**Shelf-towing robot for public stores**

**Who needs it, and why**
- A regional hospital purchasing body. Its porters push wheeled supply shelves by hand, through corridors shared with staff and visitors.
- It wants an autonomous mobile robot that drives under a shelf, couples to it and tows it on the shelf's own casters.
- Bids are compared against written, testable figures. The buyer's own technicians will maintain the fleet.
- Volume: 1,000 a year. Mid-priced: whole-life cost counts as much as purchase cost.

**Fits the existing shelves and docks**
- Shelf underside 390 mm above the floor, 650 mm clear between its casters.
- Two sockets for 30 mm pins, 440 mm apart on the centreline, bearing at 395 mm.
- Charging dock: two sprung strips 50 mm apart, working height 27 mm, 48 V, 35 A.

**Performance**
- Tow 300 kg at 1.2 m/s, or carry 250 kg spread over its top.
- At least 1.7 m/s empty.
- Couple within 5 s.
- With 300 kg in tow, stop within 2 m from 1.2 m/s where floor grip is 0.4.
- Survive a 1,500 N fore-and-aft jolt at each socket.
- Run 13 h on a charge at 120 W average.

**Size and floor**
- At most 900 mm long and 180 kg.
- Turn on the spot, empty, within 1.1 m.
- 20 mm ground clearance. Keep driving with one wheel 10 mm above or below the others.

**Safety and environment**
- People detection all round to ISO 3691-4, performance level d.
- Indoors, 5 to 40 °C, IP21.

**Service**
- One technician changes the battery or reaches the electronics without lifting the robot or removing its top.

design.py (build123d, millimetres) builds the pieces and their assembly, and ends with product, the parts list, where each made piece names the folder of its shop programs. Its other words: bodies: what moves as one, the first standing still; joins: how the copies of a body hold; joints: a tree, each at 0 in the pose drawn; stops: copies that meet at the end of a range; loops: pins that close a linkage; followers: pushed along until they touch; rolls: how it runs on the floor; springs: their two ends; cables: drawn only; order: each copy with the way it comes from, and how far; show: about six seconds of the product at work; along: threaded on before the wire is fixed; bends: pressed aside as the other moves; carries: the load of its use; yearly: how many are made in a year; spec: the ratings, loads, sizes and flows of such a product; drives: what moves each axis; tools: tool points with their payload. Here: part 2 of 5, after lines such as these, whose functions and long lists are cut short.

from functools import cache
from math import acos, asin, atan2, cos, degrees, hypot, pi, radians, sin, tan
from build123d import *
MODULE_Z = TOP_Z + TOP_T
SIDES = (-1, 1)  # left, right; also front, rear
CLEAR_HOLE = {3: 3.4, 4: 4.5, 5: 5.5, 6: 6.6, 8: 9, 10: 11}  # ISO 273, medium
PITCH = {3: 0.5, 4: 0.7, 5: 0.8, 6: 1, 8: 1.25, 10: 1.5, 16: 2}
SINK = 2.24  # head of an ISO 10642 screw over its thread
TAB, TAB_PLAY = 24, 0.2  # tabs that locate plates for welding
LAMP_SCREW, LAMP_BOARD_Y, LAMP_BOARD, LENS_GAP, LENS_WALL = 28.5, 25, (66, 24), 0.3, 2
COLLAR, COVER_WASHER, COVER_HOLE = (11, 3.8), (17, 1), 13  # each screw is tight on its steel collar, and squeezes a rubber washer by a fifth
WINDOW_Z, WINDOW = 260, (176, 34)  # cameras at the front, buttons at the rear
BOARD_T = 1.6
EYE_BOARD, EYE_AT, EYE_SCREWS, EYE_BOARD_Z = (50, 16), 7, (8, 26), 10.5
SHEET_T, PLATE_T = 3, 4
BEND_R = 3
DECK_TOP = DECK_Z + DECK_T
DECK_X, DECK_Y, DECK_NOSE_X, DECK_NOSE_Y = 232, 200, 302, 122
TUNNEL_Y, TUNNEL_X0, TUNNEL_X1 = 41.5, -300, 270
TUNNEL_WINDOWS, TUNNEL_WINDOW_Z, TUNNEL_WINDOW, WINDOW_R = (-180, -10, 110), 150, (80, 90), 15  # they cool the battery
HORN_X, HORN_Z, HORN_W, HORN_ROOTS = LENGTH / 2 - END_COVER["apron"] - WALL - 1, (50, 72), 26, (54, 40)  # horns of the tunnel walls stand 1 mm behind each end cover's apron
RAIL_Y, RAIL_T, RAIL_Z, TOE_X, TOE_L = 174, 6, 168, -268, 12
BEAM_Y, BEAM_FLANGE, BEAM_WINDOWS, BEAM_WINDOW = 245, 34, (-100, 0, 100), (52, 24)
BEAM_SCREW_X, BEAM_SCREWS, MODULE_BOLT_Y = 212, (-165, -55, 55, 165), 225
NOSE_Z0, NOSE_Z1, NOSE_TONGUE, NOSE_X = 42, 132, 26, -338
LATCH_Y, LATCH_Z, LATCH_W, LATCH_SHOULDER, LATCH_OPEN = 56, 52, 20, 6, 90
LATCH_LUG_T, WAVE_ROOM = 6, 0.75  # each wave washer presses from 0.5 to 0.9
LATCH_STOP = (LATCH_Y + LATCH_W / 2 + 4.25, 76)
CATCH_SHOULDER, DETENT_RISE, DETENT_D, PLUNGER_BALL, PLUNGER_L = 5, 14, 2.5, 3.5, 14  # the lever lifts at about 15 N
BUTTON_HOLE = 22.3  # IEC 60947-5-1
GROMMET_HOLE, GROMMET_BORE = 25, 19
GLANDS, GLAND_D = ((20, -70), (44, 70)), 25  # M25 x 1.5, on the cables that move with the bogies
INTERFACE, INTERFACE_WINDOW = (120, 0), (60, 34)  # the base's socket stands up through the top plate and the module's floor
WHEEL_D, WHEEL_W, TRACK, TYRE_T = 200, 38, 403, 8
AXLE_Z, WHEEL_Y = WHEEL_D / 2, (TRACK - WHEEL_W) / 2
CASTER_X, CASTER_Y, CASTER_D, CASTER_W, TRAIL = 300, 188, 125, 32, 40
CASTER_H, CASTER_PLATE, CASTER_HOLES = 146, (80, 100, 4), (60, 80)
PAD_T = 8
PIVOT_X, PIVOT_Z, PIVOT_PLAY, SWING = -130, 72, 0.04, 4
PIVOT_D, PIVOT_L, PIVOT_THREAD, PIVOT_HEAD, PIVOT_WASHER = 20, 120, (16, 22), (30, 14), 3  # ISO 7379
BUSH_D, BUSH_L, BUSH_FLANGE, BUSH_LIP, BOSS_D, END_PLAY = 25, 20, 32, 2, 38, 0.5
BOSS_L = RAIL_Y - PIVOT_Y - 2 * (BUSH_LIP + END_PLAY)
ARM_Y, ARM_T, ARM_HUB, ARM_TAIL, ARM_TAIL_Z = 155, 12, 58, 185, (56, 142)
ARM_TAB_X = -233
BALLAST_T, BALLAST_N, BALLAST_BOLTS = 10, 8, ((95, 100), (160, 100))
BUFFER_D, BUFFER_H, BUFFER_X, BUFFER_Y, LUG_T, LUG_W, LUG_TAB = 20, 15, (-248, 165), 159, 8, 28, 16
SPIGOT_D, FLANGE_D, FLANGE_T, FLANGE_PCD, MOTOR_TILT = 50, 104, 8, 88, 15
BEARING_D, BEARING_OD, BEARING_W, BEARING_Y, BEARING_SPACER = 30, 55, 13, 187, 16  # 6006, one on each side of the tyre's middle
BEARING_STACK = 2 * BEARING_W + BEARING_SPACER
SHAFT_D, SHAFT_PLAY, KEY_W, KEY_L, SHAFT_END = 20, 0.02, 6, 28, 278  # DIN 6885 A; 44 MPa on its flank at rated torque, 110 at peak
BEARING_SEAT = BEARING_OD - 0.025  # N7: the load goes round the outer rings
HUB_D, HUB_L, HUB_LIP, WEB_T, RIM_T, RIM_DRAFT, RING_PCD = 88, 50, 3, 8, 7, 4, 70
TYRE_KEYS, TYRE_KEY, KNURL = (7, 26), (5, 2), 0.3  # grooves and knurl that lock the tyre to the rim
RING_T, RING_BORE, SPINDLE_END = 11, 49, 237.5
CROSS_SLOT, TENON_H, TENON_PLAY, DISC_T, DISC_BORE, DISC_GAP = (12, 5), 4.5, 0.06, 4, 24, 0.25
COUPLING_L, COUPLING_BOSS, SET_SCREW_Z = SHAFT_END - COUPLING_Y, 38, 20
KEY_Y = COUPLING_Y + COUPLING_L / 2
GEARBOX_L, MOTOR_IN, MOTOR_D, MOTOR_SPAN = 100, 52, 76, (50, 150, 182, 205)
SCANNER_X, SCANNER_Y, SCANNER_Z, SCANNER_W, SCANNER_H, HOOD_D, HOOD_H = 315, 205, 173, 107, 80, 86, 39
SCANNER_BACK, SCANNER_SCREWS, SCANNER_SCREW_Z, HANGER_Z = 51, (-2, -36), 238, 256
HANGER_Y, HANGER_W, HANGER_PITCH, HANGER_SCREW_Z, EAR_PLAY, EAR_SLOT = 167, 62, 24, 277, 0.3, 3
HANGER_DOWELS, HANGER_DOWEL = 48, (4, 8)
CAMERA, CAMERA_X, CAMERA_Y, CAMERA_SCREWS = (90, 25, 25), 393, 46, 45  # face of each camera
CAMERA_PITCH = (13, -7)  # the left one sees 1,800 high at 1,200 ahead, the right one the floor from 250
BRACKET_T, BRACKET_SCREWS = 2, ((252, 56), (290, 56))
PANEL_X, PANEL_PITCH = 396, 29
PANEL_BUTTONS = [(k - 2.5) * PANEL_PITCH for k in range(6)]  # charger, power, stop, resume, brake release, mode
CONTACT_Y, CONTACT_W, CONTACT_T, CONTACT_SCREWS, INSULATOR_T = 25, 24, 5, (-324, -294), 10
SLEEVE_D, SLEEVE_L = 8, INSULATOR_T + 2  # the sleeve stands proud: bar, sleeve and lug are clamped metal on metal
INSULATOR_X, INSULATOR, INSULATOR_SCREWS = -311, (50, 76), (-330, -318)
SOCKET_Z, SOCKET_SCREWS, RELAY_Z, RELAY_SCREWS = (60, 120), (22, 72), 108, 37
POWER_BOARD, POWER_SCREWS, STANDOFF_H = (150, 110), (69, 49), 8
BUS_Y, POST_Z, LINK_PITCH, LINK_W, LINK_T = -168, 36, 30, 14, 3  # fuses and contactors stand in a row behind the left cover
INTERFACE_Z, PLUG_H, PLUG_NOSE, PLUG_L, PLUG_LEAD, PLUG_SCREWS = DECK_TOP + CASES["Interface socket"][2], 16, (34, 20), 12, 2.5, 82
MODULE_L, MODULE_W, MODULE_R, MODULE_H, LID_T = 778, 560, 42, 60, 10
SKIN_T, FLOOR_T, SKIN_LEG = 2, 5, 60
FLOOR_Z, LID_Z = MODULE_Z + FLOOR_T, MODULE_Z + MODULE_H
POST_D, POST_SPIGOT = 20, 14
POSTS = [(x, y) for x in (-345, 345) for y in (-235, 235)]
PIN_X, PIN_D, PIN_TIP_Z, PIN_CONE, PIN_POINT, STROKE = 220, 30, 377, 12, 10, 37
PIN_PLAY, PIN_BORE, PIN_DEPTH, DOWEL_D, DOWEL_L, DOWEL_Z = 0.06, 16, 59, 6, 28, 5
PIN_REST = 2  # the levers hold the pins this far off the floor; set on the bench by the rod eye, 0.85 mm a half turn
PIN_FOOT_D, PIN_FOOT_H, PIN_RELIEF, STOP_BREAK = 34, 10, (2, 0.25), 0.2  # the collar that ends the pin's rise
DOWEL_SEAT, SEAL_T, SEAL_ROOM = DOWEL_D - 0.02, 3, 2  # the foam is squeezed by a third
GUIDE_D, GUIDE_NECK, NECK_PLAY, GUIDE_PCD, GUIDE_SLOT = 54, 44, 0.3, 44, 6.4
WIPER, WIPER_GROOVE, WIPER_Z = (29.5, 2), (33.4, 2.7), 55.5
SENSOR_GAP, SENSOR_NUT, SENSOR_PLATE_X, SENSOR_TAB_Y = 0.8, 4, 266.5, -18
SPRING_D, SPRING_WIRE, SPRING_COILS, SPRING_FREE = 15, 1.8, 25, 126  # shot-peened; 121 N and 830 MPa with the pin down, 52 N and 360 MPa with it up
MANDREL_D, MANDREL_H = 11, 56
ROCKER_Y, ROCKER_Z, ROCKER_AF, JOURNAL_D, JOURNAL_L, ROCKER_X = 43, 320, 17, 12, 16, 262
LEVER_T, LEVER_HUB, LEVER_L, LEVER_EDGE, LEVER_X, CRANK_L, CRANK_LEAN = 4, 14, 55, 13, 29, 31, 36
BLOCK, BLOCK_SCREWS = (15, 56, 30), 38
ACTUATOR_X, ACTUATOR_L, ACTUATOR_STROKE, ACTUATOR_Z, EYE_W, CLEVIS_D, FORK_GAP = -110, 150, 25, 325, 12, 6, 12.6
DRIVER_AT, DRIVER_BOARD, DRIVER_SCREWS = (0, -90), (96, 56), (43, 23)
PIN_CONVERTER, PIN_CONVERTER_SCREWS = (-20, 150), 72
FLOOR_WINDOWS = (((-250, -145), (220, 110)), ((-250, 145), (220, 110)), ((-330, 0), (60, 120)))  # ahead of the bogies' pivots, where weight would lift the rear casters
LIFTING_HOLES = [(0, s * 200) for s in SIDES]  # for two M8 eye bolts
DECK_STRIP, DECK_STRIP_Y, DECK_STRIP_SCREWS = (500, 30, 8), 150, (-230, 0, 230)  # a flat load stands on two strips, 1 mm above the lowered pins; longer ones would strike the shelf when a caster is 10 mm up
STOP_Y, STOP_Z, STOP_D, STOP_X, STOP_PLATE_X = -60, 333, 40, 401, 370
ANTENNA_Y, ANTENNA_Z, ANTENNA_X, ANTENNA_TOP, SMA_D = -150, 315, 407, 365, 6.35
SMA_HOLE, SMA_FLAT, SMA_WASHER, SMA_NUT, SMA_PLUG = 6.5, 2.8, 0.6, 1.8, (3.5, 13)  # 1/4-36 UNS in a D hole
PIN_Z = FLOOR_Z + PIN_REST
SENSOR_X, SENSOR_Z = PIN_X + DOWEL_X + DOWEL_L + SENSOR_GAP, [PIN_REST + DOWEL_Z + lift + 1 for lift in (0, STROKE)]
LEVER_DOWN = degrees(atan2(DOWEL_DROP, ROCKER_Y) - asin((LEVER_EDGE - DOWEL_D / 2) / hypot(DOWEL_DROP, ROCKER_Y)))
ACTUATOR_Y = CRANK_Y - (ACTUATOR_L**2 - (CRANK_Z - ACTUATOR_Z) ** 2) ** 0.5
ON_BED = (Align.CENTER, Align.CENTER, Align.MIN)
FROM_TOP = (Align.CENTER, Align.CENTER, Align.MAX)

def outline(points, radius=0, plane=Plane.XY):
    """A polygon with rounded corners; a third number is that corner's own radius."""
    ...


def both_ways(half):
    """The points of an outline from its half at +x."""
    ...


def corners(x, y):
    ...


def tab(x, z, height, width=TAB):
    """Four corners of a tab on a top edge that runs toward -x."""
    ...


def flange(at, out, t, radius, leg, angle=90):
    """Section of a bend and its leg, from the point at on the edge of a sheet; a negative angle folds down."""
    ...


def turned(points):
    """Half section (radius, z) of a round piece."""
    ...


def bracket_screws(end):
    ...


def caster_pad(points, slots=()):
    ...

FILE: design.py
def make_stop_lug():
    """About its buffer's stud: y outward, to the tab in the side rail."""
    rail = RAIL_Y - BUFFER_Y
    with BuildPart() as lug:
        with BuildSketch():
            add(outline([(-LUG_W / 2, -12, 5), (LUG_W / 2, -12, 5), (LUG_W / 2, rail), *tab(0, rail, RAIL_T - 1, LUG_TAB), (-LUG_W / 2, rail)]))
            Circle(6 / 2, mode=Mode.SUBTRACT)  # M6
        extrude(amount=LUG_T)
    return lug.part


def make_nose_plate():
    """Closes the tunnel at the front: x across, y up, z forward. Its tongue carries the charging contacts."""
    half, root = TUNNEL_Y + PLATE_T + 5, NOSE_Z0 + 2 * PLATE_T
    with BuildPart() as nose:
        with BuildSketch():
            add(outline(both_ways([(NOSE_TONGUE / 2, root), (NOSE_TONGUE / 2, root + 6), (half, root + 6, 4), (half, NOSE_Z1, 4)])))
            with Locations(*[(s * SOCKET_SCREWS[0], SOCKET_SCREWS[1]) for s in SIDES]):
                Circle(CLEAR_HOLE[5] / 2, mode=Mode.SUBTRACT)
            with Locations(*[(s * RELAY_SCREWS, RELAY_Z) for s in SIDES]):
                Circle(4 / 2, mode=Mode.SUBTRACT)  # M4
        extrude(amount=PLATE_T)
        extrude(flange((0, root), (0, -1), PLATE_T, PLATE_T, TUNNEL_X0 - NOSE_X - 2 * PLATE_T), NOSE_TONGUE / 2, both=True)
        with Locations(*[Plane((0, NOSE_Z0, TUNNEL_X0 - x), z_dir=(0, -1, 0)) for x in INSULATOR_SCREWS]):
            Hole(CLEAR_HOLE[4] / 2, PLATE_T)
    return nose.part


def make_lever_lug():
    """At the tunnel's mouth: x outward from the robot's middle, y up."""
    with BuildPart() as lug:
        with BuildSketch():
            add(outline([(TUNNEL_Y, HORN_ROOTS[1] + 0.5), (LATCH_Y + 14, HORN_ROOTS[1] + 0.5, 6), (LATCH_STOP[0] + 8, LATCH_STOP[1] - 8, 6), (LATCH_STOP[0] + 8, LATCH_STOP[1] + 9, 6), (TUNNEL_Y, LATCH_STOP[1] + 9)]))
            with Locations((LATCH_Y, LATCH_Z), (LATCH_Y, LATCH_Z + DETENT_RISE)):
                Circle(6 / 2, mode=Mode.SUBTRACT)  # M6
            with Locations(LATCH_STOP):
                Circle(5 / 2, mode=Mode.SUBTRACT)  # M5
        extrude(amount=LATCH_LUG_T / 2, both=True)
    return lug.part


def make_battery_lever():
    """Lies across the battery's end; its notch drops over the catch screw, and the plunger's ball into the hole above."""
    span, eye = 2 * LATCH_Y, 8.2
    with BuildPart() as lever:
        with BuildSketch():
            SlotCenterPoint((span / 2 + 3, 0), (0, 0), LATCH_W)
            add(outline([(span - 24, 0), (span + 14, 0), (span + 8, DETENT_RISE + 7, 7), (span - 8, DETENT_RISE + 7, 7)]))
            Circle(eye / 2, mode=Mode.SUBTRACT)
            with Locations((span, 4 - LATCH_W)):
                SlotOverall(2 * LATCH_W, 9.4, rotation=90, mode=Mode.SUBTRACT)
            with Locations((span, DETENT_RISE)):
                Circle(DETENT_D / 2, mode=Mode.SUBTRACT)
        extrude(amount=PLATE_T)
    return lever.part


def make_charging_contact():
    """Copper bar with a turned-up nose that rides onto the dock."""
    first, last = CONTACT_SCREWS
    with BuildPart() as contact:
        Box(last - first + 32, CONTACT_W, CONTACT_T, align=ON_BED)
        extrude(flange(((first - last) / 2 - 16, 0), (-1, 0), CONTACT_T, 6, 19, 30), CONTACT_W / 2, both=True)
        with Locations(*[Plane((s * (last - first) / 2, 0, 0), z_dir=(0, 0, -1)) for s in SIDES]):
            CounterSinkHole(CLEAR_HOLE[5] / 2, SINK * 5 / 2, counter_sink_angle=90)
    return contact.part


def make_contact_insulator():
    """Each bar is clamped to it by its rear screw; the sleeve on the front screw only passes through."""
    with BuildPart() as block:
        with BuildSketch():
            Rectangle(*INSULATOR)
            for x, d in zip(CONTACT_SCREWS, (SLEEVE_D + 0.2, CLEAR_HOLE[5])):
                with Locations(*[(x - INSULATOR_X, s * CONTACT_Y) for s in SIDES]):
                    Circle(d / 2, mode=Mode.SUBTRACT)
            with Locations(*[(x - INSULATOR_X, 0) for x in INSULATOR_SCREWS]):
                Circle(4 / 2, mode=Mode.SUBTRACT)  # M4
        extrude(amount=INSULATOR_T)
    return block.part


# ================================================================ bogies and drive wheels
def ring_of(count, diameter, start=0):
    return [(diameter / 2 * cos(radians(start + k * 360 / count)), diameter / 2 * sin(radians(start + k * 360 / count))) for k in range(count)]


FLANGE_SCREWS = [(x, AXLE_Z + z) for x, z in ring_of(6, FLANGE_PCD, -MOTOR_TILT)]


def make_bogie_arm():
    """Joins drive wheel, pivot and front caster; the tail carries the ballast. x and y are the robot's x and z."""
    low, top = ARM_TAIL_Z
    nose = ARM_TAB_X - TAB / 2 - 6
    belly = [(nose, CASTER_H - 11, 2), (nose + 14, CASTER_H - 16, 20), (nose + 57, 110, 30), (PIVOT_X - 28, PIVOT_Z - 32, 28), (45, AXLE_Z - ARM_HUB, 40), (75, low, 30)]
    back = [(ARM_TAIL, low, 6), (ARM_TAIL, top, 6), (60, top, 20), (28, AXLE_Z + ARM_HUB, 40), (-28, AXLE_Z + ARM_HUB, 40), (-55, CASTER_H, 20)]
    with BuildPart() as arm:
        with BuildSketch():
            add(outline([*belly, *back, *tab(ARM_TAB_X, CASTER_H, PAD_T - 2), (nose, CASTER_H)]))
            with Locations((PIVOT_X, PIVOT_Z)):
                Circle(BOSS_D / 2 + TAB_PLAY, mode=Mode.SUBTRACT)
            with Locations((0, AXLE_Z)):
                Circle(SPIGOT_D / 2, mode=Mode.SUBTRACT)  # H7, centres gearbox and spindle
            with Locations(*FLANGE_SCREWS):
                Circle(CLEAR_HOLE[6] / 2, mode=Mode.SUBTRACT)
            with Locations(*BALLAST_BOLTS):
                Circle(10 / 2, mode=Mode.SUBTRACT)  # M10
        extrude(amount=ARM_T)
    return arm.part


def make_front_caster_pad():
    """About the swivel axis: x rearward, y outward."""
    x, y, arm, tail = CASTER_PLATE[0] / 2 + 1, CASTER_PLATE[1] / 2 + 3, ARM_Y + ARM_T / 2 - CASTER_Y, ARM_TAB_X + CASTER_X + TAB / 2 + PAD_T
    return caster_pad([(-x, -y, 10), (tail, -y + 4, 6), (tail, arm + 20, 10), (x, y, 10), (-x, y, 10)], [(ARM_TAB_X + CASTER_X, arm)])


def make_pivot_boss():
    outer, inner = BOSS_D / 2, BUSH_D / 2
    with BuildPart() as boss:
        revolve(turned([(inner, 0.5), (inner + 0.5, 0), (outer - 1, 0), (outer, 1), (outer, BOSS_L - 1), (outer - 1, BOSS_L), (inner + 0.5, BOSS_L), (inner, BOSS_L - 0.5)]), Axis.Z)
    return boss.part


def make_ballast_plate():
    low, top = ARM_TAIL_Z
    with BuildPart() as plate:
        with BuildSketch():
            add(outline([(40, low), (ARM_TAIL, low), (ARM_TAIL, top - 2), (40, top - 2)], 5))
            with Locations((0, AXLE_Z)):
                Circle(FLANGE_D / 2 + 2, mode=Mode.SUBTRACT)  # clears the gearbox
            with Locations(*BALLAST_BOLTS):
                Circle(CLEAR_HOLE[10] / 2, mode=Mode.SUBTRACT)
        extrude(amount=BALLAST_T)
    return plate.part


SEAT, SPINDLE_L, SPINDLE_BORE = BEARING_Y - ARM_Y - ARM_T, SPINDLE_END - ARM_Y - ARM_T, SHAFT_D + 1


def spindle_profile():
    """From the nose, with its M30 x 1.5 thread and relief, to the flange's rim."""
    r, neck, relief = BEARING_D / 2, BEARING_D / 2 + 3.5, SEAT + BEARING_STACK - 1
    return [(r - 1.2, SPINDLE_L), (r, SPINDLE_L - 1.2), (r, relief + 3), (r - 1.2, relief + 3), (r - 1.2, relief), (r, relief), (r, SEAT), (neck, SEAT), (neck, FLANGE_T + 3), (neck + 3, FLANGE_T), (FLANGE_D / 2 - 0.5, FLANGE_T), (FLANGE_D / 2, FLANGE_T - 0.5)]


def make_wheel_spindle():
    """Carries the wheel's bearings; the gearbox shaft runs free inside it."""
    spigot = SPIGOT_D / 2 - 0.02
    with BuildPart() as spindle:
        revolve(turned([(SPINDLE_BORE / 2, SPINDLE_L), *spindle_profile(), (FLANGE_D / 2, 0), (spigot, 0), (spigot, -4.5), (spigot - 0.5, -5), (SPINDLE_BORE / 2, -5)]), Axis.Z)
        with Locations(Plane.XY.offset(FLANGE_T)), PolarLocations(FLANGE_PCD / 2, 6):
            Hole(CLEAR_HOLE[6] / 2)
    return spindle.part


RIM_R, RIM_SEAT, RING_SCREWS = WHEEL_D / 2 - TYRE_T, BEARING_Y - WHEEL_Y, ring_of(6, RING_PCD, 30)


def rim_dishes():
    """Sections of the two cast hollows between hub and rim."""
    slope, hub, rim = tan(radians(RIM_DRAFT)), HUB_D / 2, RIM_R - RIM_T
    deep, over = (WHEEL_W - WEB_T) / 2, HUB_L - WHEEL_W + 5
    dish = lambda face, way: [(hub - over * slope, face - over * way), (hub + deep * slope, face + deep * way, 4), (rim - deep * slope, face + deep * way, 4), (rim + over * slope, face - over * way)]
    return dish(0, 1), dish(WHEEL_W, -1)


def rim_body():
    bore, lip, hub_face = BEARING_SEAT / 2, RING_BORE / 2, RIM_SEAT - HUB_LIP
    with BuildPart() as rim:
        revolve(turned([(lip, hub_face), (HUB_D / 2 + 10, hub_face), (HUB_D / 2 + 10, 0), (RIM_R, 0), (RIM_R, WHEEL_W), (HUB_D / 2 + 10, WHEEL_W), (HUB_D / 2 + 10, HUB_L), (bore + 0.8, HUB_L), (bore, HUB_L - 0.8), (bore, RIM_SEAT), (lip, RIM_SEAT)]), Axis.Z)
        for dish in rim_dishes():
            revolve(turned(dish), Axis.Z, mode=Mode.SUBTRACT)
    return rim.part


def tyre_keys():
    """Sections of the grooves in the rim's seat."""
    wide, deep = TYRE_KEY
    return [turned([(RIM_R - deep, z), (RIM_R + 1, z), (RIM_R + 1, z + wide), (RIM_R - deep, z + wide)]) for z in TYRE_KEYS]


def make_wheel_rim():
    body = rim_body()
    with BuildPart() as rim:
        add(body)
        for groove in tyre_keys():
            revolve(groove, Axis.Z, mode=Mode.SUBTRACT)
        with Locations(Plane.XY.offset(HUB_L)), Locations(*RING_SCREWS):
            Hole(6 / 2, 17.5)  # M6
    return rim.part


def make_drive_tyre():
    """Crowned tread, bonded to the primed rim and locked in its grooves and knurl."""
    crown = WHEEL_D / 2
    with BuildPart() as tyre:
        with BuildSketch(Plane.XZ) as section:
            with BuildLine():
                Polyline((crown - 1, 0), (RIM_R, 0), (RIM_R, WHEEL_W), (crown - 1, WHEEL_W))
                ThreePointArc((crown - 1, WHEEL_W), (crown, WHEEL_W / 2), (crown - 1, 0))
            make_face()
            fillet(section.vertices().group_by(Axis.X)[-1], 3)
        revolve(axis=Axis.Z)
        for rib in tyre_keys():
            revolve(rib, Axis.Z)
    return tyre.part


RING_NOSE = HUB_L - RIM_SEAT - BEARING_STACK - 0.1


def ring_profile():
    """From the nose of the spigot to the rim."""
    spigot = BEARING_SEAT / 2 - 0.03
    return [(spigot - 0.5, -RING_NOSE), (spigot, 0.5 - RING_NOSE), (spigot, 0), (HUB_D / 2, 0)]


def make_drive_ring():
    """The wheel's half of the coupling; its spigot shuts the bearings in."""
    rim, bore = HUB_D / 2, RING_BORE / 2
    with BuildPart() as ring:
        revolve(turned([*ring_profile(), (rim, RING_T - 0.5), (rim - 0.5, RING_T), (bore, RING_T), (bore, -RING_NOSE)]), Axis.Z)
        with Locations(Plane.XY.offset(RING_T)):
            Box(HUB_D + 2, *CROSS_SLOT, align=FROM_TOP, mode=Mode.SUBTRACT)
            with Locations(*RING_SCREWS):
                CounterSinkHole(CLEAR_HOLE[6] / 2, SINK * 6 / 2, counter_sink_angle=90)
    return ring.part


def make_coupling_disc():
    """Floats between drive ring and coupling hub, with a tenon in the slot of each, so that the gearbox shaft carries torque alone."""
    tenon = CROSS_SLOT[0] - TENON_PLAY
    with BuildPart() as disc:
        Cylinder(HUB_D / 2, DISC_T)
        for s in SIDES:
            with BuildSketch(Plane.XY.offset(s * DISC_T / 2)):
                Circle(HUB_D / 2)
                Rectangle(HUB_D + 2, tenon, rotation=90 * (s > 0), mode=Mode.INTERSECT)
            extrude(amount=s * TENON_H)
        Hole(DISC_BORE / 2)
    return disc.part


def coupling_profile():
    """From the end of the boss to the rim."""
    rim, boss = HUB_D / 2, COUPLING_BOSS / 2
    return [(boss - 1, COUPLING_L), (boss, COUPLING_L - 1), (boss, RING_T + 2), (boss + 2, RING_T), (rim - 1, RING_T), (rim, RING_T - 1)]


def make_coupling_hub():
    """The gearbox's half of the coupling; a set screw on the key holds it on the shaft."""
    bore, (wide, deep) = SHAFT_D / 2, CROSS_SLOT
    with BuildPart() as hub:
        revolve(turned([*coupling_profile(), (HUB_D / 2, 0), (bore + 0.5, 0), (bore, 0.5), (bore, COUPLING_L)]), Axis.Z)
        Box(wide, HUB_D + 2, deep, align=ON_BED, mode=Mode.SUBTRACT)
        Box(bore + 2.8, KEY_W, COUPLING_L, align=(Align.MIN, Align.CENTER, Align.MIN), mode=Mode.SUBTRACT)  # keyway, DIN 6885
        with Locations(Plane((COUPLING_BOSS / 2, 0, SET_SCREW_Z), z_dir=(1, 0, 0))):
            Hole(6 / 2, COUPLING_BOSS / 2 - bore + 1)  # M6
    return hub.part


# ================================================================ sensor brackets and control panel
def make_scanner_bracket():
    """About the scanner's axis, y the way it looks: a flange is dowelled to the cross beam, and two ears hold it. It pivots on their rear screws, to level the scan plane."""
    reach, q = BEND_R + SHEET_T, cos(radians(45))
    ear, ear_y, ear_w = SCANNER_W / 2 + EAR_PLAY - BEND_R, sum(SCANNER_SCREWS) / 2, SCANNER_SCREWS[0] - SCANNER_SCREWS[1] + 16
    beam = SCANNER_X - DECK_X
    spot = lambda inward, along: (q * (along - inward), -q * (inward + along))
    middle = SCANNER_Y - HANGER_Y
    near, far = middle - HANGER_W / 2, middle + HANGER_W / 2
    with BuildPart() as bracket:
        with BuildSketch():
            front, back = ear_y + ear_w / 2, ear_y - ear_w / 2
            add(outline([(ear, front), (ear, back), (ear - 5, back), (ear - 5, back - 6), spot(beam - reach - 5, far), spot(beam - reach, far), spot(beam - reach, near), spot(beam - reach - 5, near), (5 - ear, back), (-ear, back), (-ear, front)]))
            with Locations((0, ear_y - 8)):
                Circle(16, mode=Mode.SUBTRACT)
        extrude(amount=SHEET_T)
        for s in SIDES:
            extrude(flange((s * ear, ear_y), (s, 0), SHEET_T, BEND_R, HANGER_Z - SCANNER_SCREW_Z + 9 - BEND_R, -90), ear_w / 2, both=True)
        extrude(flange(spot(beam - reach, middle), (-q, -q), SHEET_T, BEND_R, HANGER_SCREW_Z + 10 - HANGER_Z - reach), HANGER_W / 2, both=True)
        for y, travel in zip(SCANNER_SCREWS, (EAR_SLOT, 0)):
            with BuildSketch(Plane.YZ):
                with Locations((y, SCANNER_SCREW_Z - HANGER_Z)):
                    SlotCenterToCenter(travel, CLEAR_HOLE[5], rotation=90) if travel else Circle(CLEAR_HOLE[5] / 2)
            extrude(amount=ear + reach, both=True, mode=Mode.SUBTRACT)
        for pitch, d in ((HANGER_PITCH, CLEAR_HOLE[5]), (HANGER_DOWELS, HANGER_DOWEL[0] + 0.1)):
            with Locations(*[Plane((*spot(beam, middle + s * pitch / 2), HANGER_SCREW_Z - HANGER_Z), z_dir=(-q, -q, 0)) for s in SIDES]):
                Hole(d / 2, SHEET_T)
    return bracket.part


def camera_back(s):
    """The back of the left (-1) or right camera: x across the robot, z the way it looks."""
    pitch = radians(CAMERA_PITCH[s > 0])
    return Plane((-CAMERA_X, s * CAMERA_Y, WINDOW_Z), x_dir=(0, 1, 0), z_dir=(-cos(pitch), 0, sin(pitch))).offset(-CAMERA[2])


def camera_fold(s):
    """Where the flange behind that camera starts to bend, and how far the camera's middle lies along its leg."""
    pitch, reach, (x, _, z) = radians(CAMERA_PITCH[s > 0]), 2 * BRACKET_T, camera_back(s).origin
    rise = z - DECK_TOP - reach
    fold = x + (reach - rise * sin(pitch)) / cos(pitch)
    return fold, (x - fold) * sin(pitch) + rise * cos(pitch)


def make_camera_bracket():
    """One rigid plate for both cameras, in the robot's x and y."""
    wide, (inner, y) = CAMERA_SCREWS + 16, BRACKET_SCREWS[0]
    near, far, folds = CAMERA_Y - wide / 2, CAMERA_Y + wide / 2, {s: camera_fold(s) for s in SIDES}
    side = lambda s, fold: [(fold + 6, s * near), (fold, s * near), (fold, s * far), (fold + 6, s * far), (-DECK_NOSE_X, s * (y + 11)), (10 - inner, s * (y + 11), 4), (10 - inner, s * (y - 14), 4), (-DECK_NOSE_X - 2, s * (y - 14), 8)]
    with BuildPart() as bracket:
        with BuildSketch():
            add(outline([(-DECK_NOSE_X - 42, 0), *side(1, folds[1][0]), *reversed(side(-1, folds[-1][0]))]))
            with Locations(*bracket_screws(-1)):
                Circle(CLEAR_HOLE[4] / 2, mode=Mode.SUBTRACT)
        extrude(amount=BRACKET_T)
        for s, pitch in zip(SIDES, CAMERA_PITCH):
            fold, middle = folds[s]
            extrude(flange((fold, s * CAMERA_Y), (-1, 0), BRACKET_T, BRACKET_T, middle + 8, 90 + pitch), wide / 2, both=True)
            with Locations(Pos(0, 0, -DECK_TOP) * Location(camera_back(s))), GridLocations(CAMERA_SCREWS, 1, 2, 1):
                Hole(CLEAR_HOLE[3] / 2, BRACKET_T)
    return bracket.part


def make_control_panel():
    """Stands behind the rear cover's window, in the robot's x and y."""
    reach, half, (inner, y) = 2 * BRACKET_T, WINDOW[0] / 2 + 1, BRACKET_SCREWS[0]
    side = lambda s: [(inner - 10, s * (y + 11), 4), (DECK_NOSE_X, s * (y + 11)), (PANEL_X - 30, s * half), (PANEL_X - reach, s * half)]
    with BuildPart() as panel:
        with BuildSketch():
            add(outline([*side(1), *reversed(side(-1))]))
            with Locations(*bracket_screws(1)):
                Circle(CLEAR_HOLE[4] / 2, mode=Mode.SUBTRACT)
        extrude(amount=BRACKET_T)
        extrude(flange((PANEL_X - reach, 0), (1, 0), BRACKET_T, BRACKET_T, WINDOW_Z + WINDOW[1] / 2 + 5 - DECK_TOP - reach), half, both=True)
        with Locations(*[Plane((PANEL_X, y, WINDOW_Z - DECK_TOP), z_dir=(1, 0, 0)) for y in PANEL_BUTTONS]):
            Hole(BUTTON_HOLE / 2, BRACKET_T)
    return panel.part


def make_bus_link():
    """Carries the 60 A circuit from the fuse to the first contactor, and from that to the second."""
    with BuildPart() as link:
        with BuildSketch():
            RectangleRounded(LINK_PITCH + LINK_W, LINK_W, 3)
            with GridLocations(LINK_PITCH, 1, 2, 1):
                Circle(CLEAR_HOLE[6] / 2, mode=Mode.SUBTRACT)  # M5, with play for the units' places
        extrude(amount=LINK_T)
    return link.part


# ================================================================ circuit boards
def bare_board(size, holes, hole, radius=2):
    with BuildPart() as board:
        with BuildSketch():
            RectangleRounded(*size, radius)
            with Locations(*holes):
                Circle(hole / 2, mode=Mode.SUBTRACT)
        extrude(amount=BOARD_T)
    return board.part


LAMP_HOLES = [(s * LAMP_SCREW, 0) for s in SIDES]
EYE_HOLES = [(EYE_AT + along - EYE_BOARD[0] / 2, 0) for along in EYE_SCREWS]


def make_power_board():
    return bare_board(POWER_BOARD, corners(*POWER_SCREWS), 3.2)


def make_lamp_board():
    return bare_board(LAMP_BOARD, LAMP_HOLES, 3.2)


def make_proximity_board():
    return bare_board(EYE_BOARD, EYE_HOLES, 2.7)


def make_pin_driver_board():
    return bare_board(DRIVER_BOARD, corners(*DRIVER_SCREWS), 3.2)


# ================================================================ pin module
GUIDE_SCREWS = [(s * PIN_X + x, y) for s in SIDES for x, y in ring_of(4, GUIDE_PCD, 45)]
MODULE_BOLTS = corners(BEAM_SCREW_X, MODULE_BOLT_Y)
PLUG_POINTS = [(INTERFACE[0] + s * PLUG_SCREWS / 2, INTERFACE[1]) for s in SIDES]
BLOCK_X = ROCKER_X + 0.5 + BLOCK[0] / 2
BLOCK_POINTS = [(x, ROCKER_Y + y) for x, y in corners(BLOCK_X, BLOCK_SCREWS / 2)]
DRIVER_POINTS = [(DRIVER_AT[0] + x, DRIVER_AT[1] + y) for x, y in corners(*DRIVER_SCREWS)]
CONVERTER_POINTS = [(PIN_CONVERTER[0], PIN_CONVERTER[1] + s * PIN_CONVERTER_SCREWS / 2) for s in SIDES]
STRIP_POINTS = [(x, s * DECK_STRIP_Y) for s in SIDES for x in DECK_STRIP_SCREWS]
FORK_X = [ACTUATOR_X + s * (FORK_GAP + LEVER_T) / 2 for s in SIDES]


def make_module_floor():
    with BuildPart() as floor:
        with BuildSketch():
            RectangleRounded(MODULE_L - 2 * SKIN_T, MODULE_W - 2 * SKIN_T, MODULE_R - SKIN_T)
            with Locations(*[(x, ACTUATOR_Y) for x in FORK_X]):
                Rectangle(LEVER_T + 2 * TAB_PLAY, TAB + 2 * TAB_PLAY, mode=Mode.SUBTRACT)
            with Locations((STOP_PLATE_X - PLATE_T / 2, STOP_Y), *[(e * SENSOR_PLATE_X, SENSOR_TAB_Y) for e in SIDES]):
                Rectangle(PLATE_T + 2 * TAB_PLAY, TAB + 2 * TAB_PLAY, mode=Mode.SUBTRACT)
            with Locations(INTERFACE):
                RectangleRounded(*INTERFACE_WINDOW, 4, mode=Mode.SUBTRACT)
            for at, size in FLOOR_WINDOWS:
                with Locations(at):
                    RectangleRounded(*size, WINDOW_R, mode=Mode.SUBTRACT)
        extrude(amount=FLOOR_T)
        with Locations(Plane.XY.offset(FLOOR_T)):
            with Locations(*POSTS, *MODULE_BOLTS):
                Hole(POST_SPIGOT / 2 + TAB_PLAY)
            with Locations(*BLOCK_POINTS, *CONVERTER_POINTS, *PLUG_POINTS):
                Hole(4 / 2)  # M4
            with Locations(*DRIVER_POINTS):
                Hole(3 / 2)  # M3
        with Locations(*[Plane((x, y, 0), z_dir=(0, 0, -1)) for x, y in [*GUIDE_SCREWS, (-PIN_X, 0), (PIN_X, 0)]]):
            CounterSinkHole(CLEAR_HOLE[5] / 2, SINK * 5 / 2, counter_sink_angle=90)
    return floor.part


def make_module_side():
    """One long side with its two round corners: y up from its middle, z inward."""
    straight = MODULE_L / 2 - MODULE_R
    with BuildPart() as side:
        Box(2 * straight, MODULE_H, SKIN_T, align=ON_BED)
        for s in SIDES:
            extrude(flange((s * straight, 0), (s, 0), SKIN_T, MODULE_R - SKIN_T, SKIN_LEG), MODULE_H / 2, both=True)
    return side.part


END_WALL = MODULE_W - 2 * (MODULE_R + SKIN_LEG)


def make_module_front():
    with BuildPart() as wall:
        Box(END_WALL, MODULE_H, SKIN_T, align=ON_BED)
    return wall.part

def make_module_rear():
    middle = MODULE_Z + MODULE_H / 2
    with BuildPart() as wall:
        Box(END_WALL, MODULE_H, SKIN_T, align=ON_BED)
        with Locations((STOP_Y, STOP_Z - middle, SKIN_T)):
            Hole(STOP_D / 2 + 3)
        with BuildSketch():
            with Locations((ANTENNA_Y, ANTENNA_Z - middle)):
                Circle(SMA_HOLE / 2)
            split(bisect_by=Plane.XZ.offset(middle - ANTENNA_Z - SMA_FLAT), keep=Keep.TOP)
        extrude(amount=SKIN_T, mode=Mode.SUBTRACT)
    return wall.part


def make_stop_button_plate():
    with BuildPart() as plate:
        with BuildSketch():
            add(outline([(-24, 0), (-TAB / 2, 0), (-TAB / 2, 1 - FLOOR_T), (TAB / 2, 1 - FLOOR_T), (TAB / 2, 0), (24, 0), (24, 50, 8), (-24, 50, 8)]))
            with Locations((0, STOP_Z - FLOOR_Z)):
                Circle(BUTTON_HOLE / 2, mode=Mode.SUBTRACT)
        extrude(amount=PLATE_T)
    return plate.part


def make_sensor_bracket():
    """Stands beside a pin, with its origin on the line of the dowels."""
    near, far, top = SENSOR_TAB_Y + TAB / 2, SENSOR_TAB_Y - TAB / 2, SENSOR_Z[1] + 8
    with BuildPart() as bracket:
        with BuildSketch():
            add(outline([(far - 4, 0), (far, 0), (far, 1 - FLOOR_T), (near, 1 - FLOOR_T), (near, 0), (10, 0), (10, top, 6), (-10, top, 6), (far - 4, 8)]))
            with Locations(*[(0, z) for z in SENSOR_Z]):
                Circle(8 / 2, mode=Mode.SUBTRACT)  # M8 x 1
        extrude(amount=PLATE_T / 2, both=True)
    return bracket.part


POST_H = LID_Z - FLOOR_Z


def solid_post():
    r, spigot = POST_D / 2, POST_SPIGOT / 2
    return turned([(0, 1 - FLOOR_T), (spigot - 0.5, 1 - FLOOR_T), (spigot, 1.5 - FLOOR_T), (spigot, 0), (r, 0), (r, POST_H - 0.5), (r - 0.5, POST_H), (0, POST_H)])


def make_deck_post():
    with BuildPart() as post:
        revolve(solid_post(), Axis.Z)
        with Locations((0, 0, POST_H)):
            Hole(8 / 2, 16)  # M8
    return post.part


def make_bolt_post():
    """A module bolt goes through it from the deck into the base, so that the module comes off unopened."""
    with BuildPart() as post:
        revolve(solid_post(), Axis.Z)
        Hole(CLEAR_HOLE[8] / 2)
    return post.part


def make_module_deck():
    """The necks of the two guides locate it, and it takes their side load."""
    with BuildPart() as deck:
        with BuildSketch():
            RectangleRounded(MODULE_L, MODULE_W, MODULE_R)
        extrude(amount=LID_T)
        with Locations(Plane.XY.offset(LID_T)):
            with GridLocations(2 * PIN_X, 1, 2, 1):
                Hole(GUIDE_NECK / 2)
            with Locations(*STRIP_POINTS):
                Hole(5 / 2)  # M5
            with Locations(*LIFTING_HOLES):
                Hole(8 / 2)  # M8
            with Locations(*POSTS, *MODULE_BOLTS):
                CounterSinkHole(CLEAR_HOLE[8] / 2, SINK * 8 / 2, counter_sink_angle=90)
    return deck.part


def make_deck_strip():
    """Carries a flat load clear of the lowered pins; its upper edges are bevelled, as the shelf passes close above."""
    length, wide, high = DECK_STRIP
    with BuildPart() as batten:
        Box(length, wide, high, align=ON_BED)
        chamfer(batten.edges().group_by(Axis.Z)[-1], 1)
        with Locations(*[(x, 0, high) for x in DECK_STRIP_SCREWS]):
            CounterSinkHole(CLEAR_HOLE[5] / 2, SINK * 5 / 2, counter_sink_angle=90)
    return batten.part


PIN_L, GUIDE_H = PIN_TIP_Z - PIN_Z, LID_Z + LID_T - FLOOR_Z
GUIDE_STEP = PIN_REST + PIN_FOOT_H + STROKE
SLOT_END = GUIDE_STEP - 2  # the slots end clear of the dowels, and vent the space over the collar


def pin_profile():
    r, foot = (PIN_D - PIN_PLAY) / 2, (PIN_FOOT_D - PIN_PLAY) / 2
    return [(PIN_POINT / 2, PIN_L), (r, PIN_L - PIN_CONE), (r, PIN_FOOT_H), (foot - STOP_BREAK, PIN_FOOT_H), (foot, PIN_FOOT_H - STOP_BREAK), (foot, 0.5), (foot - 0.5, 0)]


def make_shelf_pin():
    with BuildPart() as pin:
        revolve(turned([(0, PIN_L), *pin_profile(), (PIN_BORE / 2, 0), (PIN_BORE / 2, PIN_DEPTH), (0, PIN_DEPTH)]), Axis.Z)
        with BuildSketch(Plane.XY.offset(PIN_FOOT_H)):  # relief for the grinding wheel
            Circle(PIN_D / 2)
            Circle((PIN_D - PIN_PLAY) / 2 - PIN_RELIEF[1], mode=Mode.SUBTRACT)
        extrude(amount=PIN_RELIEF[0], mode=Mode.SUBTRACT)
        with Locations((0, 0, DOWEL_Z)):
            Cylinder(DOWEL_SEAT / 2, PIN_FOOT_D + 2, rotation=(0, 90, 0), mode=Mode.SUBTRACT)  # reamed for a press fit
    return pin.part


def guide_bore():
    """From the foot to just above the step."""
    bore, wide = PIN_D / 2, PIN_FOOT_D / 2
    return [(wide + 0.5, 0), (wide, 0.5), (wide, GUIDE_STEP), (bore + STOP_BREAK, GUIDE_STEP), (bore, GUIDE_STEP + STOP_BREAK)]


def make_pin_guide():
    """Takes the towing load; the step in its bore stops the pin by its collar when it springs up."""
    r, neck, bore, shoulder = GUIDE_D / 2, (GUIDE_NECK - NECK_PLAY) / 2, PIN_D / 2, POST_H - SEAL_ROOM
    groove, low, top = WIPER_GROOVE[0] / 2, WIPER_Z, WIPER_Z + WIPER_GROOVE[1]
    with BuildPart() as guide:
        revolve(turned([(r, 0), (r, shoulder), (neck, shoulder), (neck, GUIDE_H - 1), (neck - 1, GUIDE_H), (bore + 0.3, GUIDE_H), (bore, GUIDE_H - 0.3), (bore, top), (groove, top), (groove, low), (bore, low), *reversed(guide_bore())]), Axis.Z)
        with BuildSketch(Plane.YZ):
            SlotCenterToCenter(2 * SLOT_END, GUIDE_SLOT, rotation=90)
        extrude(amount=r, both=True, mode=Mode.SUBTRACT)
        with Locations(*[Plane((x, y, 0), z_dir=(0, 0, -1)) for x, y in ring_of(4, GUIDE_PCD, 45)]):
            Hole(5 / 2, 15)  # M5
    return guide.part


def make_pin_spring():
    with BuildPart() as spring:
        Cylinder(SPRING_D / 2, PIN_REST + PIN_DEPTH, align=ON_BED)
        Hole(SPRING_D / 2 - SPRING_WIRE)
    return spring.part


def make_spring_mandrel():
    r = MANDREL_D / 2
    with BuildPart() as mandrel:
        revolve(turned([(5 / 2, 0), (r, 0), (r, MANDREL_H - 2), (r - 2, MANDREL_H), (0, MANDREL_H), (0, 13), (5 / 2, 13)]), Axis.Z)  # M5
    return mandrel.part


def make_rocker_shaft():
    r = JOURNAL_D / 2 - 0.04
    with BuildPart() as shaft:
        with BuildSketch():
            RegularPolygon(ROCKER_AF / 2, 6, major_radius=False)
        extrude(amount=ROCKER_X, both=True)
        Cylinder(r, 2 * (ROCKER_X + JOURNAL_L))
        chamfer(shaft.edges().group_by(Axis.Z)[0] + shaft.edges().group_by(Axis.Z)[-1], 1)
    return shaft.part


def make_pin_lever():
    """Along x; its lower edge bears on the pin's dowel and holds the pin down against its spring."""
    edge = LEVER_EDGE
    with BuildPart() as lever:
        with BuildSketch():
            Circle(LEVER_HUB)
            add(outline([(0, -9), (10, -9), (ROCKER_Y - 11, edge, 10), (LEVER_L, edge, 1), (LEVER_L, edge + 4, 2), (ROCKER_Y - 15, edge + 11, 20), (-5, LEVER_HUB - 1)]))
            RegularPolygon(ROCKER_AF / 2 + 0.1, 6, major_radius=False, mode=Mode.SUBTRACT)
        extrude(amount=LEVER_T / 2, both=True)
    return lever.part


CRANK_TURN = 90 - CRANK_LEAN - LEVER_DOWN  # from the levers to the crank


def make_rocker_crank():
    with BuildPart() as crank:
        with BuildSketch():
            Circle(LEVER_HUB)
            SlotCenterPoint((CRANK_L / 2, 0), (0, 0), 15)
            RegularPolygon(ROCKER_AF / 2 + 0.1, 6, major_radius=False, rotation=-CRANK_TURN, mode=Mode.SUBTRACT)
            with Locations((CRANK_L, 0)):
                Circle(CLEVIS_D / 2 + 0.1, mode=Mode.SUBTRACT)
        extrude(amount=LEVER_T / 2, both=True)
    return crank.part


def make_actuator_ear():
    high = ACTUATOR_Z - FLOOR_Z
    with BuildPart() as ear:
        with BuildSketch():
            add(outline([(-26, 0), (-TAB / 2, 0), (-TAB / 2, 1 - FLOOR_T), (TAB / 2, 1 - FLOOR_T), (TAB / 2, 0), (15, 0), (8, high + 9, 7), (-8, high + 9, 7)]))
            with Locations((0, high)):
                Circle(CLEVIS_D / 2 + 0.1, mode=Mode.SUBTRACT)
        extrude(amount=LEVER_T / 2, both=True)
    return ear.part


def make_bearing_block():
    with BuildPart() as block:
        Box(*BLOCK, align=ON_BED)
        with Locations(Plane.YZ.offset(BLOCK[0] / 2)), Locations((0, ROCKER_Z - FLOOR_Z)):
            Hole(JOURNAL_D / 2 + 0.05)
        with Locations(Plane.XY.offset(BLOCK[2])), GridLocations(1, BLOCK_SCREWS, 1, 2):
            Hole(CLEAR_HOLE[4] / 2)
    return block.part


# ================================================================ bought: fasteners
@cache
def make_screw(name):
    """A screw by its standard's name; the origin is on the face that bears, or on the top of a countersunk head, the shank points to -z."""
    kind, size = name.split()
    d, length = map(float, size.lstrip("M").split("x"))
    r, tip = d / 2, min(0.12 * d, 0.6)
    shank = [(0, -length), (r - tip, -length), (r, tip - length)]
    if kind == "ISO4762":
        head = {4: 7, 5: 8.5, 6: 10, 8: 13, 10: 16}[d] / 2
        points, top, key = [(r, 0), (head, 0), (head, 0.9 * d), (0.9 * head, d), (0, d)], d, 0.8 * d
    elif kind == "ISO7380":
        head, top = {3: 5.7, 4: 7.6, 5: 9.5, 6: 10.5, 8: 14}[d] / 2, 0.55 * d
        points, key = [(r, 0), (head, 0), (head, 0.15 * top), (0.85 * head, 0.55 * top, 0.5 * d), (0.45 * head, top), (0, top)], 0.62 * d
    elif kind == "ISO10642":
        points, top, key = [(r, r - SINK * r), (SINK * r, 0), (0, 0)], 0, 0.62 * d
    else:  # pan head, for plastics
        shank, top, key = [(0, -length), (0.2 * r, -length), (r, 0.8 * d - length)], 0.83 * d, 0.6 * d
        points = [(r, 0), (0.95 * d, 0), (0.95 * d, 0.58 * top), (0.63 * d, top), (0, top)]
    with BuildPart() as screw:
        revolve(turned(shank + points), Axis.Z)
        with BuildSketch(Plane.XY.offset(top)):
            RegularPolygon(key / 2, 6, major_radius=False)
        extrude(amount=-0.35 * d, mode=Mode.SUBTRACT)
    return screw.part


def make_ring(outer, bore, high, lip=None):
    """Washer, bush or clinch nut on z = 0; lip: (diameter, length) of a part below z = 0."""
    with BuildPart() as ring:
        Cylinder(outer / 2, high, align=ON_BED)
        if lip:
            Cylinder(lip[0] / 2, lip[1], align=FROM_TOP)
        Hole(bore / 2)
    return ring.part


def make_nut(across, bore, high, collar=0):
    with BuildPart() as nut:
        with BuildSketch():
            RegularPolygon(across / 2, 6, major_radius=False)
        extrude(amount=high)
        if collar:
            Cylinder(0.45 * across, high + collar, align=ON_BED)
        Hole(bore / 2)
    return nut.part


def make_weld_nut():
    """DIN 929 M8, with the pilot that centres it in its hole."""
    with BuildPart() as nut:
        with BuildSketch():
            RegularPolygon(14 / 2, 6, major_radius=False)
        extrude(amount=6.5)
        Cylinder(10.4 / 2, 0.9, align=FROM_TOP)
        Hole(8 / 2)
    return nut.part


def make_rod(points):
    """A plain round standard part from its half section."""
    with BuildPart() as rod:
        revolve(turned(points), Axis.Z)
    return rod.part


def make_dowel(d, length):
    r, lead = d / 2, d / 10
    return make_rod([(0, 0), (r - lead, 0), (r, lead), (r, length - lead), (r - lead, length), (0, length)])


def make_pivot_pin():
    """Shoulder screw; its shoulder seats on z = 0."""
    r, (d, length), (head, high) = (PIVOT_D - PIVOT_PLAY) / 2, PIVOT_THREAD, PIVOT_HEAD
    with BuildPart() as pin:
        revolve(turned([(0, -length), (d / 2 - 1, -length), (d / 2, 1 - length), (d / 2, 0), (r - 0.5, 0), (r, 0.5), (r, PIVOT_L), (head / 2, PIVOT_L), (head / 2, PIVOT_L + high - 1), (head / 2 - 1, PIVOT_L + high), (0, PIVOT_L + high)]), Axis.Z)
        with BuildSketch(Plane.XY.offset(PIVOT_L + high)):
            RegularPolygon(10 / 2, 6, major_radius=False)
        extrude(amount=-9, mode=Mode.SUBTRACT)
    return pin.part


def make_set_screw(d, length):
    """Its top is on z = 0."""
    r = d / 2
    with BuildPart() as screw:
        revolve(turned([(0, -length), (r - PITCH[d], -length), (r, PITCH[d] - length), (r, -0.5), (r - 0.5, 0), (0, 0)]), Axis.Z)
        with BuildSketch():
            RegularPolygon(r / 2, 6, major_radius=False)
        extrude(amount=-0.375 * d, mode=Mode.SUBTRACT)
    return screw.part


def make_pin_wiper():
    bore, cord = WIPER
    with BuildPart() as ring:
        Torus((bore + cord) / 2, cord / 2)
    return ring.part


PLUNGER_NOSE, BALL_Z = WAVE_ROOM - 0.35, WAVE_ROOM - ((PLUNGER_BALL**2 - DETENT_D**2) / 4) ** 0.5


def make_ball_plunger():
    """z = 0 is the face of the lug."""
    with BuildPart() as plunger:
        revolve(turned([(0, PLUNGER_NOSE - PLUNGER_L), (3, PLUNGER_NOSE - PLUNGER_L), (3, PLUNGER_NOSE - 0.5), (2.5, PLUNGER_NOSE), (0, PLUNGER_NOSE)]), Axis.Z)
        with Locations((0, 0, PLUNGER_NOSE)):
            Hole(PLUNGER_BALL / 2 + 0.03, PLUNGER_BALL + 0.1)
        with Locations((0, 0, PLUNGER_NOSE - PLUNGER_L)):
            Box(8, 1, 1.5, align=ON_BED, mode=Mode.SUBTRACT)
    return plunger.part


def make_plunger_ball():
    """It sits in the lever's hole."""
    with BuildPart() as ball:
        with Locations((0, 0, BALL_Z)):
            Sphere(PLUNGER_BALL / 2)
    return ball.part


def make_buffer():
    return make_rod([(0, -BUFFER_H), (BUFFER_D / 2, -BUFFER_H), (BUFFER_D / 2, 0), (3, 0), (3, LUG_T), (0, LUG_T)])


def make_cover_screw():
    """z = 0 is the face of its collar."""
    (collar, high), head = COLLAR, COVER_WASHER[0] / 2
    with BuildPart() as screw:
        revolve(turned([(0, -10), (2.4, -10), (3, -9.4), (3, 0), (collar / 2, 0), (collar / 2, high), (head, high), (head, high + 0.8), (5.5, high + 2.2, 6), (2.6, high + 2.6), (0, high + 2.6)]), Axis.Z)
        with BuildSketch(Plane.XY.offset(high + 2.6)):
            RegularPolygon(2, 6, major_radius=False)
        extrude(amount=-3, mode=Mode.SUBTRACT)
    return screw.part


def make_spacer(across, d, high, stud, tapped):
    with BuildPart() as spacer:
        with BuildSketch():
            RegularPolygon(across / 2, 6, major_radius=False)
        extrude(amount=high)
        Cylinder(d / 2, stud, align=FROM_TOP)
        with Locations((0, 0, high)):
            Hole(d / 2, tapped)
    return spacer.part


def make_grommet(panel):
    r, bore = GROMMET_HOLE / 2, GROMMET_BORE / 2
    return make_rod([(bore, -2), (r, -2), (r + 1, -0.5), (r + 1, 0), (r, 0), (r, panel), (r + 3, panel), (r + 3, panel + 2), (bore, panel + 2)])


def make_window_grommet():
    """Lines a window of a cross beam, whose outer face is z = 0."""
    with BuildPart() as grommet:
        for lap, z, high in ((2.5, 0, 2), (0, -SHEET_T, SHEET_T), (1, -SHEET_T - 1.5, 1.5)):
            with BuildSketch(Plane.XY.offset(z)):
                SlotOverall(*[size + 2 * lap for size in BEAM_WINDOW])
                SlotOverall(*[size - 2 for size in BEAM_WINDOW], mode=Mode.SUBTRACT)
            extrude(amount=high)
    return grommet.part


def make_motor_cable_gland():
    """Hangs under the deck from z = 0."""
    with BuildPart() as gland:
        revolve(turned([(0, -22), (13.5, -22, 3), (13.5, 0), (GLAND_D / 2, 0), (GLAND_D / 2, 10), (0, 10)]), Axis.Z)
        with BuildSketch():
            RegularPolygon(30 / 2, 6, major_radius=False)
        extrude(amount=-6)
        Hole(GROMMET_BORE / 2)
    return gland.part


CLEVIS_GRIP = FORK_GAP + 2 * LEVER_T + 0.4


def make_clevis_pin():
    r, groove = CLEVIS_D / 2, -CLEVIS_GRIP
    return make_rod([(0, 2), (5, 2), (5, 0), (r, 0), (r, groove), (2.5, groove), (2.5, groove - 0.75), (r, groove - 0.75), (r, groove - 2.5), (r - 0.5, groove - 3), (0, groove - 3)])


def make_e_clip():
    with BuildPart() as clip:
        with BuildSketch():
            Circle(11 / 2)
            Circle(5 / 2, mode=Mode.SUBTRACT)
            Rectangle(6, 4.1, align=(Align.MIN, Align.CENTER), mode=Mode.SUBTRACT)
        extrude(amount=0.7)
    return clip.part


def make_shoulder_screw(shoulder):
    with BuildPart() as screw:
        revolve(turned([(0, -7), (2.5, -7), (3, -6.5), (3, 0), (4, 0), (4, shoulder), (6.5, shoulder), (6.5, shoulder + 3.1), (0, shoulder + 3.1)]), Axis.Z)
        with Locations((0, 0, shoulder + 3.1)):
            Box(14, 1.6, 1.5, align=FROM_TOP, mode=Mode.SUBTRACT)
    return screw.part


def key_shape():
    with BuildSketch(Plane.YZ.offset(SHAFT_D / 2 - 3.5)) as shape:
        SlotOverall(KEY_L, KEY_W, rotation=90)
    return shape.sketch


def make_key():
    with BuildPart() as key:
        extrude(key_shape(), KEY_W)
    return key.part


def make_lock_nut():
    with BuildPart() as nut:
        revolve(turned([(15, 0), (19, 0), (22.5, 2), (22.5, 7), (15, 7)]), Axis.Z)
        with PolarLocations(22.5, 4):
            Box(4, 5, 20, mode=Mode.SUBTRACT)
    return nut.part


def make_bearing_outer():
    return make_rod([(19.2, 0.3), (23.5, 0.3), (23.5, 0), (BEARING_OD / 2, 0), (BEARING_OD / 2, BEARING_W), (23.5, BEARING_W), (23.5, BEARING_W - 0.3), (19.2, BEARING_W - 0.3)])


# ================================================================ bought: drives and casters
def make_drive_gearbox():
    """Bevel and planetary stage: z outward from the mounting face, x toward the motor."""
    with BuildPart() as box:
        revolve(turned([(0, -GEARBOX_L), (38, -GEARBOX_L), (42, 4 - GEARBOX_L), (42, -14), (FLANGE_D / 2, -14), (FLANGE_D / 2, 0), (SPIGOT_D / 2 - 0.02, 0), (SPIGOT_D / 2 - 0.02, 4), (SHAFT_D / 2 + 0.05, 4), (SHAFT_D / 2 + 0.05, -30), (17.1, -30), (17.1, -44.1), (0, -44.1)]), Axis.Z)
        with BuildSketch(Plane((MOTOR_SPAN[0], 0, -MOTOR_IN), x_dir=(0, 1, 0), z_dir=(1, 0, 0))):
            RectangleRounded(MOTOR_D, MOTOR_D, 10)
        extrude(amount=-30)
        with PolarLocations(FLANGE_PCD / 2, 6):
            Hole(6 / 2, 12.5)
    return box.part


def make_gearbox_shaft():
    r, end = (SHAFT_D - SHAFT_PLAY) / 2, SHAFT_END - ARM_Y
    with BuildPart() as shaft:
        revolve(turned([(0, -44), (17, -44), (17, -30.1), (r, -30.1), (r, end - 0.5), (r - 0.5, end), (0, end)]), Axis.Z)
        extrude(Pos(0, 0, KEY_Y - ARM_Y) * key_shape(), KEY_W, mode=Mode.SUBTRACT)
    return shaft.part


MOTOR_PLUG = (MOTOR_D / 2 + 11, 128)  # above and along the motor's axis


def make_drive_motor():
    """Along z from the gearbox's middle, x up."""
    start, end = MOTOR_SPAN[:2]
    with BuildPart() as motor:
        with BuildSketch(Plane.XY.offset(start)):
            RectangleRounded(MOTOR_D, MOTOR_D, 18)
            with PolarLocations(MOTOR_D / 2, 4), GridLocations(1, 9, 1, 4):
                Rectangle(5, 3.5, mode=Mode.SUBTRACT)
        extrude(amount=end - start)
        with Locations((MOTOR_PLUG[0] - 3, 0, MOTOR_PLUG[1])):
            Box(24, 26, 24)  # power and signal plugs
    return motor.part


def make_drive_brake():
    start, end = MOTOR_SPAN[1:3]
    return make_rod([(0, start), (MOTOR_D / 2 - 2, start), (MOTOR_D / 2 - 2, end - 3), (MOTOR_D / 2 - 5, end), (0, end)])


def make_drive_encoder():
    start, end = MOTOR_SPAN[2:]
    return make_rod([(0, start), (26, start), (26, end, 4), (0, end)])


CROWN_Z, FORK_T, FORK_IN = 131, 3, CASTER_W / 2 + 3
AXLE_WASHER, AXLE_HEAD = (18, 1.5), (13, 5.5)


def make_caster_plate():
    length, width, t = CASTER_PLATE
    with BuildPart() as plate:
        with BuildSketch(Plane.XY.offset(CASTER_H)):
            RectangleRounded(length, width, 8)
            with GridLocations(*CASTER_HOLES, 2, 2):
                Circle(CLEAR_HOLE[8] / 2, mode=Mode.SUBTRACT)
        extrude(amount=-t)
        revolve(turned([(0, CASTER_H - t), (30, CASTER_H - t), (30, CASTER_H - t - 2), (33, CASTER_H - t - 2), (33, CROWN_Z + 2.1), (0, CROWN_Z + 2.1)]), Axis.Z)
    return plate.part


def make_caster_fork():
    """Swivel fork with its toe guard; the wheel trails toward +x."""
    axle, out, guard = CASTER_D / 2, FORK_IN + FORK_T, TRAIL - CASTER_D / 2 - 7
    with BuildPart() as fork:
        revolve(turned([(0, CROWN_Z - 3), (36, CROWN_Z - 3), (38, CROWN_Z), (38, CASTER_H - 4.5), (30.1, CASTER_H - 4.5), (30.1, CASTER_H - 5.9), (33.1, CASTER_H - 5.9), (33.1, CROWN_Z + 2), (0, CROWN_Z + 2)]), Axis.Z)
        leg = [(-22, CROWN_Z), (3, 94, 30), (TRAIL - 12, axle - 18, 14), (TRAIL + 19, axle - 12, 14), (TRAIL + 5, CROWN_Z, 6)]
        for s in SIDES:
            extrude(outline(leg, plane=Plane.XZ.offset(s * FORK_IN)), s * FORK_T)
        with BuildSketch(Plane.XY.offset(axle - 22)):
            add(outline([(guard - 2.5, -out - 2.5, 8), (TRAIL + 10, -out - 2.5), (TRAIL + 10, -out), (guard, -out, 5.5), (guard, out, 5.5), (TRAIL + 10, out), (TRAIL + 10, out + 2.5), (guard - 2.5, out + 2.5, 8)]))
        extrude(amount=42)
        # the axle bolt, with a washer under its head and its nut
        with Locations(Plane.XZ), Locations((TRAIL, axle)):
            Cylinder(6, 2 * out + 5)
        for s in SIDES:
            with BuildSketch(Plane.XZ.offset(s * (out + 2.5))):
                with Locations((TRAIL, axle)):
                    Circle(AXLE_WASHER[0] / 2)
            extrude(amount=s * AXLE_WASHER[1])
            with BuildSketch(Plane.XZ.offset(s * (out + 2.5 + AXLE_WASHER[1]))):
                with Locations((TRAIL, axle)):
                    RegularPolygon(AXLE_HEAD[0] / 2, 6, major_radius=False)
            extrude(amount=s * AXLE_HEAD[1])
    return fork.part


def make_caster_wheel():
    r, half = CASTER_D / 2 - 8, CASTER_W / 2
    side = [(6.05, half + 2.7), (14, half + 2.7), (16, half - 1), (r - 3, half - 1.5), (r, half - 0.5)]
    return make_rod([*side, *[(x, -z) for x, z in reversed(side)]])


def make_caster_tread():
    r, half = CASTER_D / 2, CASTER_W / 2
    return make_rod([(r - 8, -half), (r, -half, 7), (r, half, 7), (r - 8, half)])


ROD_D, TUBE_END, ROD_END, ROD_THREAD, EYE_SHANK = 12, 128, 130, 22, 35  # the eye can be screwed 3 mm in or out


def make_pin_actuator():
    """From its rear eye along x: gear case, screw tube, and the motor beside it."""
    with BuildPart() as actuator:
        with BuildSketch(Plane.YZ.offset(18)):
            with Locations((15, 0)):
                RectangleRounded(68, 38, 14)
        extrude(amount=26)
        with BuildSketch(Plane.YZ.offset(44)):
            Circle(10)
        extrude(amount=TUBE_END - 44)
        with BuildSketch(Plane.YZ.offset(44)):
            with Locations((31, 0)):
                Circle(16)
        extrude(amount=62)
        with BuildSketch(Plane.XZ):
            SlotCenterPoint((7, 0), (0, 0), 16)
            Circle(CLEVIS_D / 2 + 0.03, mode=Mode.SUBTRACT)
        extrude(amount=EYE_W / 2, both=True)
        with Locations(Plane.YZ.offset(TUBE_END)):
            Hole(ROD_D / 2 + 0.05, 73)
    return actuator.part


def make_actuator_rod():
    with BuildPart() as rod:
        with BuildSketch(Plane.YZ.offset(ROD_END)):
            Circle(ROD_D / 2)
        extrude(amount=-72)
        with Locations(Plane.YZ.offset(ROD_END)):
            Hole(8 / 2, ROD_THREAD)  # M8 x 1
    return rod.part


def make_rod_eye():
    """About its bore, with its shank toward -x."""
    with BuildPart() as eye:
        with BuildSketch(Plane.YZ):
            Circle(8 / 2)
        extrude(amount=-EYE_SHANK)
        with Locations(Plane.XZ):
            Cylinder(7, EYE_W)
            Hole(CLEVIS_D / 2 + 0.03)
    return eye.part


# ================================================================ bought: sensors and electrics
def make_scanner():
    """Hangs upside down from z = 0; y is the way it looks."""
    body, half = SCANNER_H - HOOD_H, SCANNER_W / 2
    with BuildPart() as scanner:
        with BuildSketch(Plane.XY.offset(-9)):
            add(scanner_plan())
        extrude(amount=9 - body)
        with Locations((0, -SCANNER_BACK, -21)):
            Box(44, 14, 22, align=(Align.CENTER, Align.MAX, Align.CENTER))  # system plug
        with Locations(*[Plane((s * half, y, SCANNER_SCREW_Z - SCANNER_Z - SCANNER_H), z_dir=(s, 0, 0)) for s in SIDES for y in SCANNER_SCREWS]):
            Hole(5 / 2, 9)
    return scanner.part


def scanner_plan():
    half = SCANNER_W / 2
    return outline([(-half, -SCANNER_BACK, 4), (half, -SCANNER_BACK, 4), (half, half, half - 4), (-half, half, half - 4)])


def make_scanner_base():
    with BuildPart() as base:
        extrude(scanner_plan(), -9)
    return base.part


def make_scanner_hood():
    top, r = HOOD_H - SCANNER_H, HOOD_D / 2
    return make_rod([(0, top), (r - 13, top), (r - 4, top - 12, 30), (r, 6 - SCANNER_H, 10), (r, -SCANNER_H, 2), (0, -SCANNER_H)])


def make_depth_camera():
    """Its back lies on z = 0."""
    with BuildPart() as camera:
        with BuildSketch():
            SlotOverall(*CAMERA[:2])
        extrude(amount=CAMERA[2])
        with Locations(Plane.XY.offset(CAMERA[2])), Locations((-25, 0), (-10, 0), (8, 0), (25, 0)):
            Hole(4.5, 1)
        with Locations(*[Plane((s * CAMERA_SCREWS / 2, 0, 0), z_dir=(0, 0, -1)) for s in SIDES]):
            Hole(3 / 2, 5)
    return camera.part
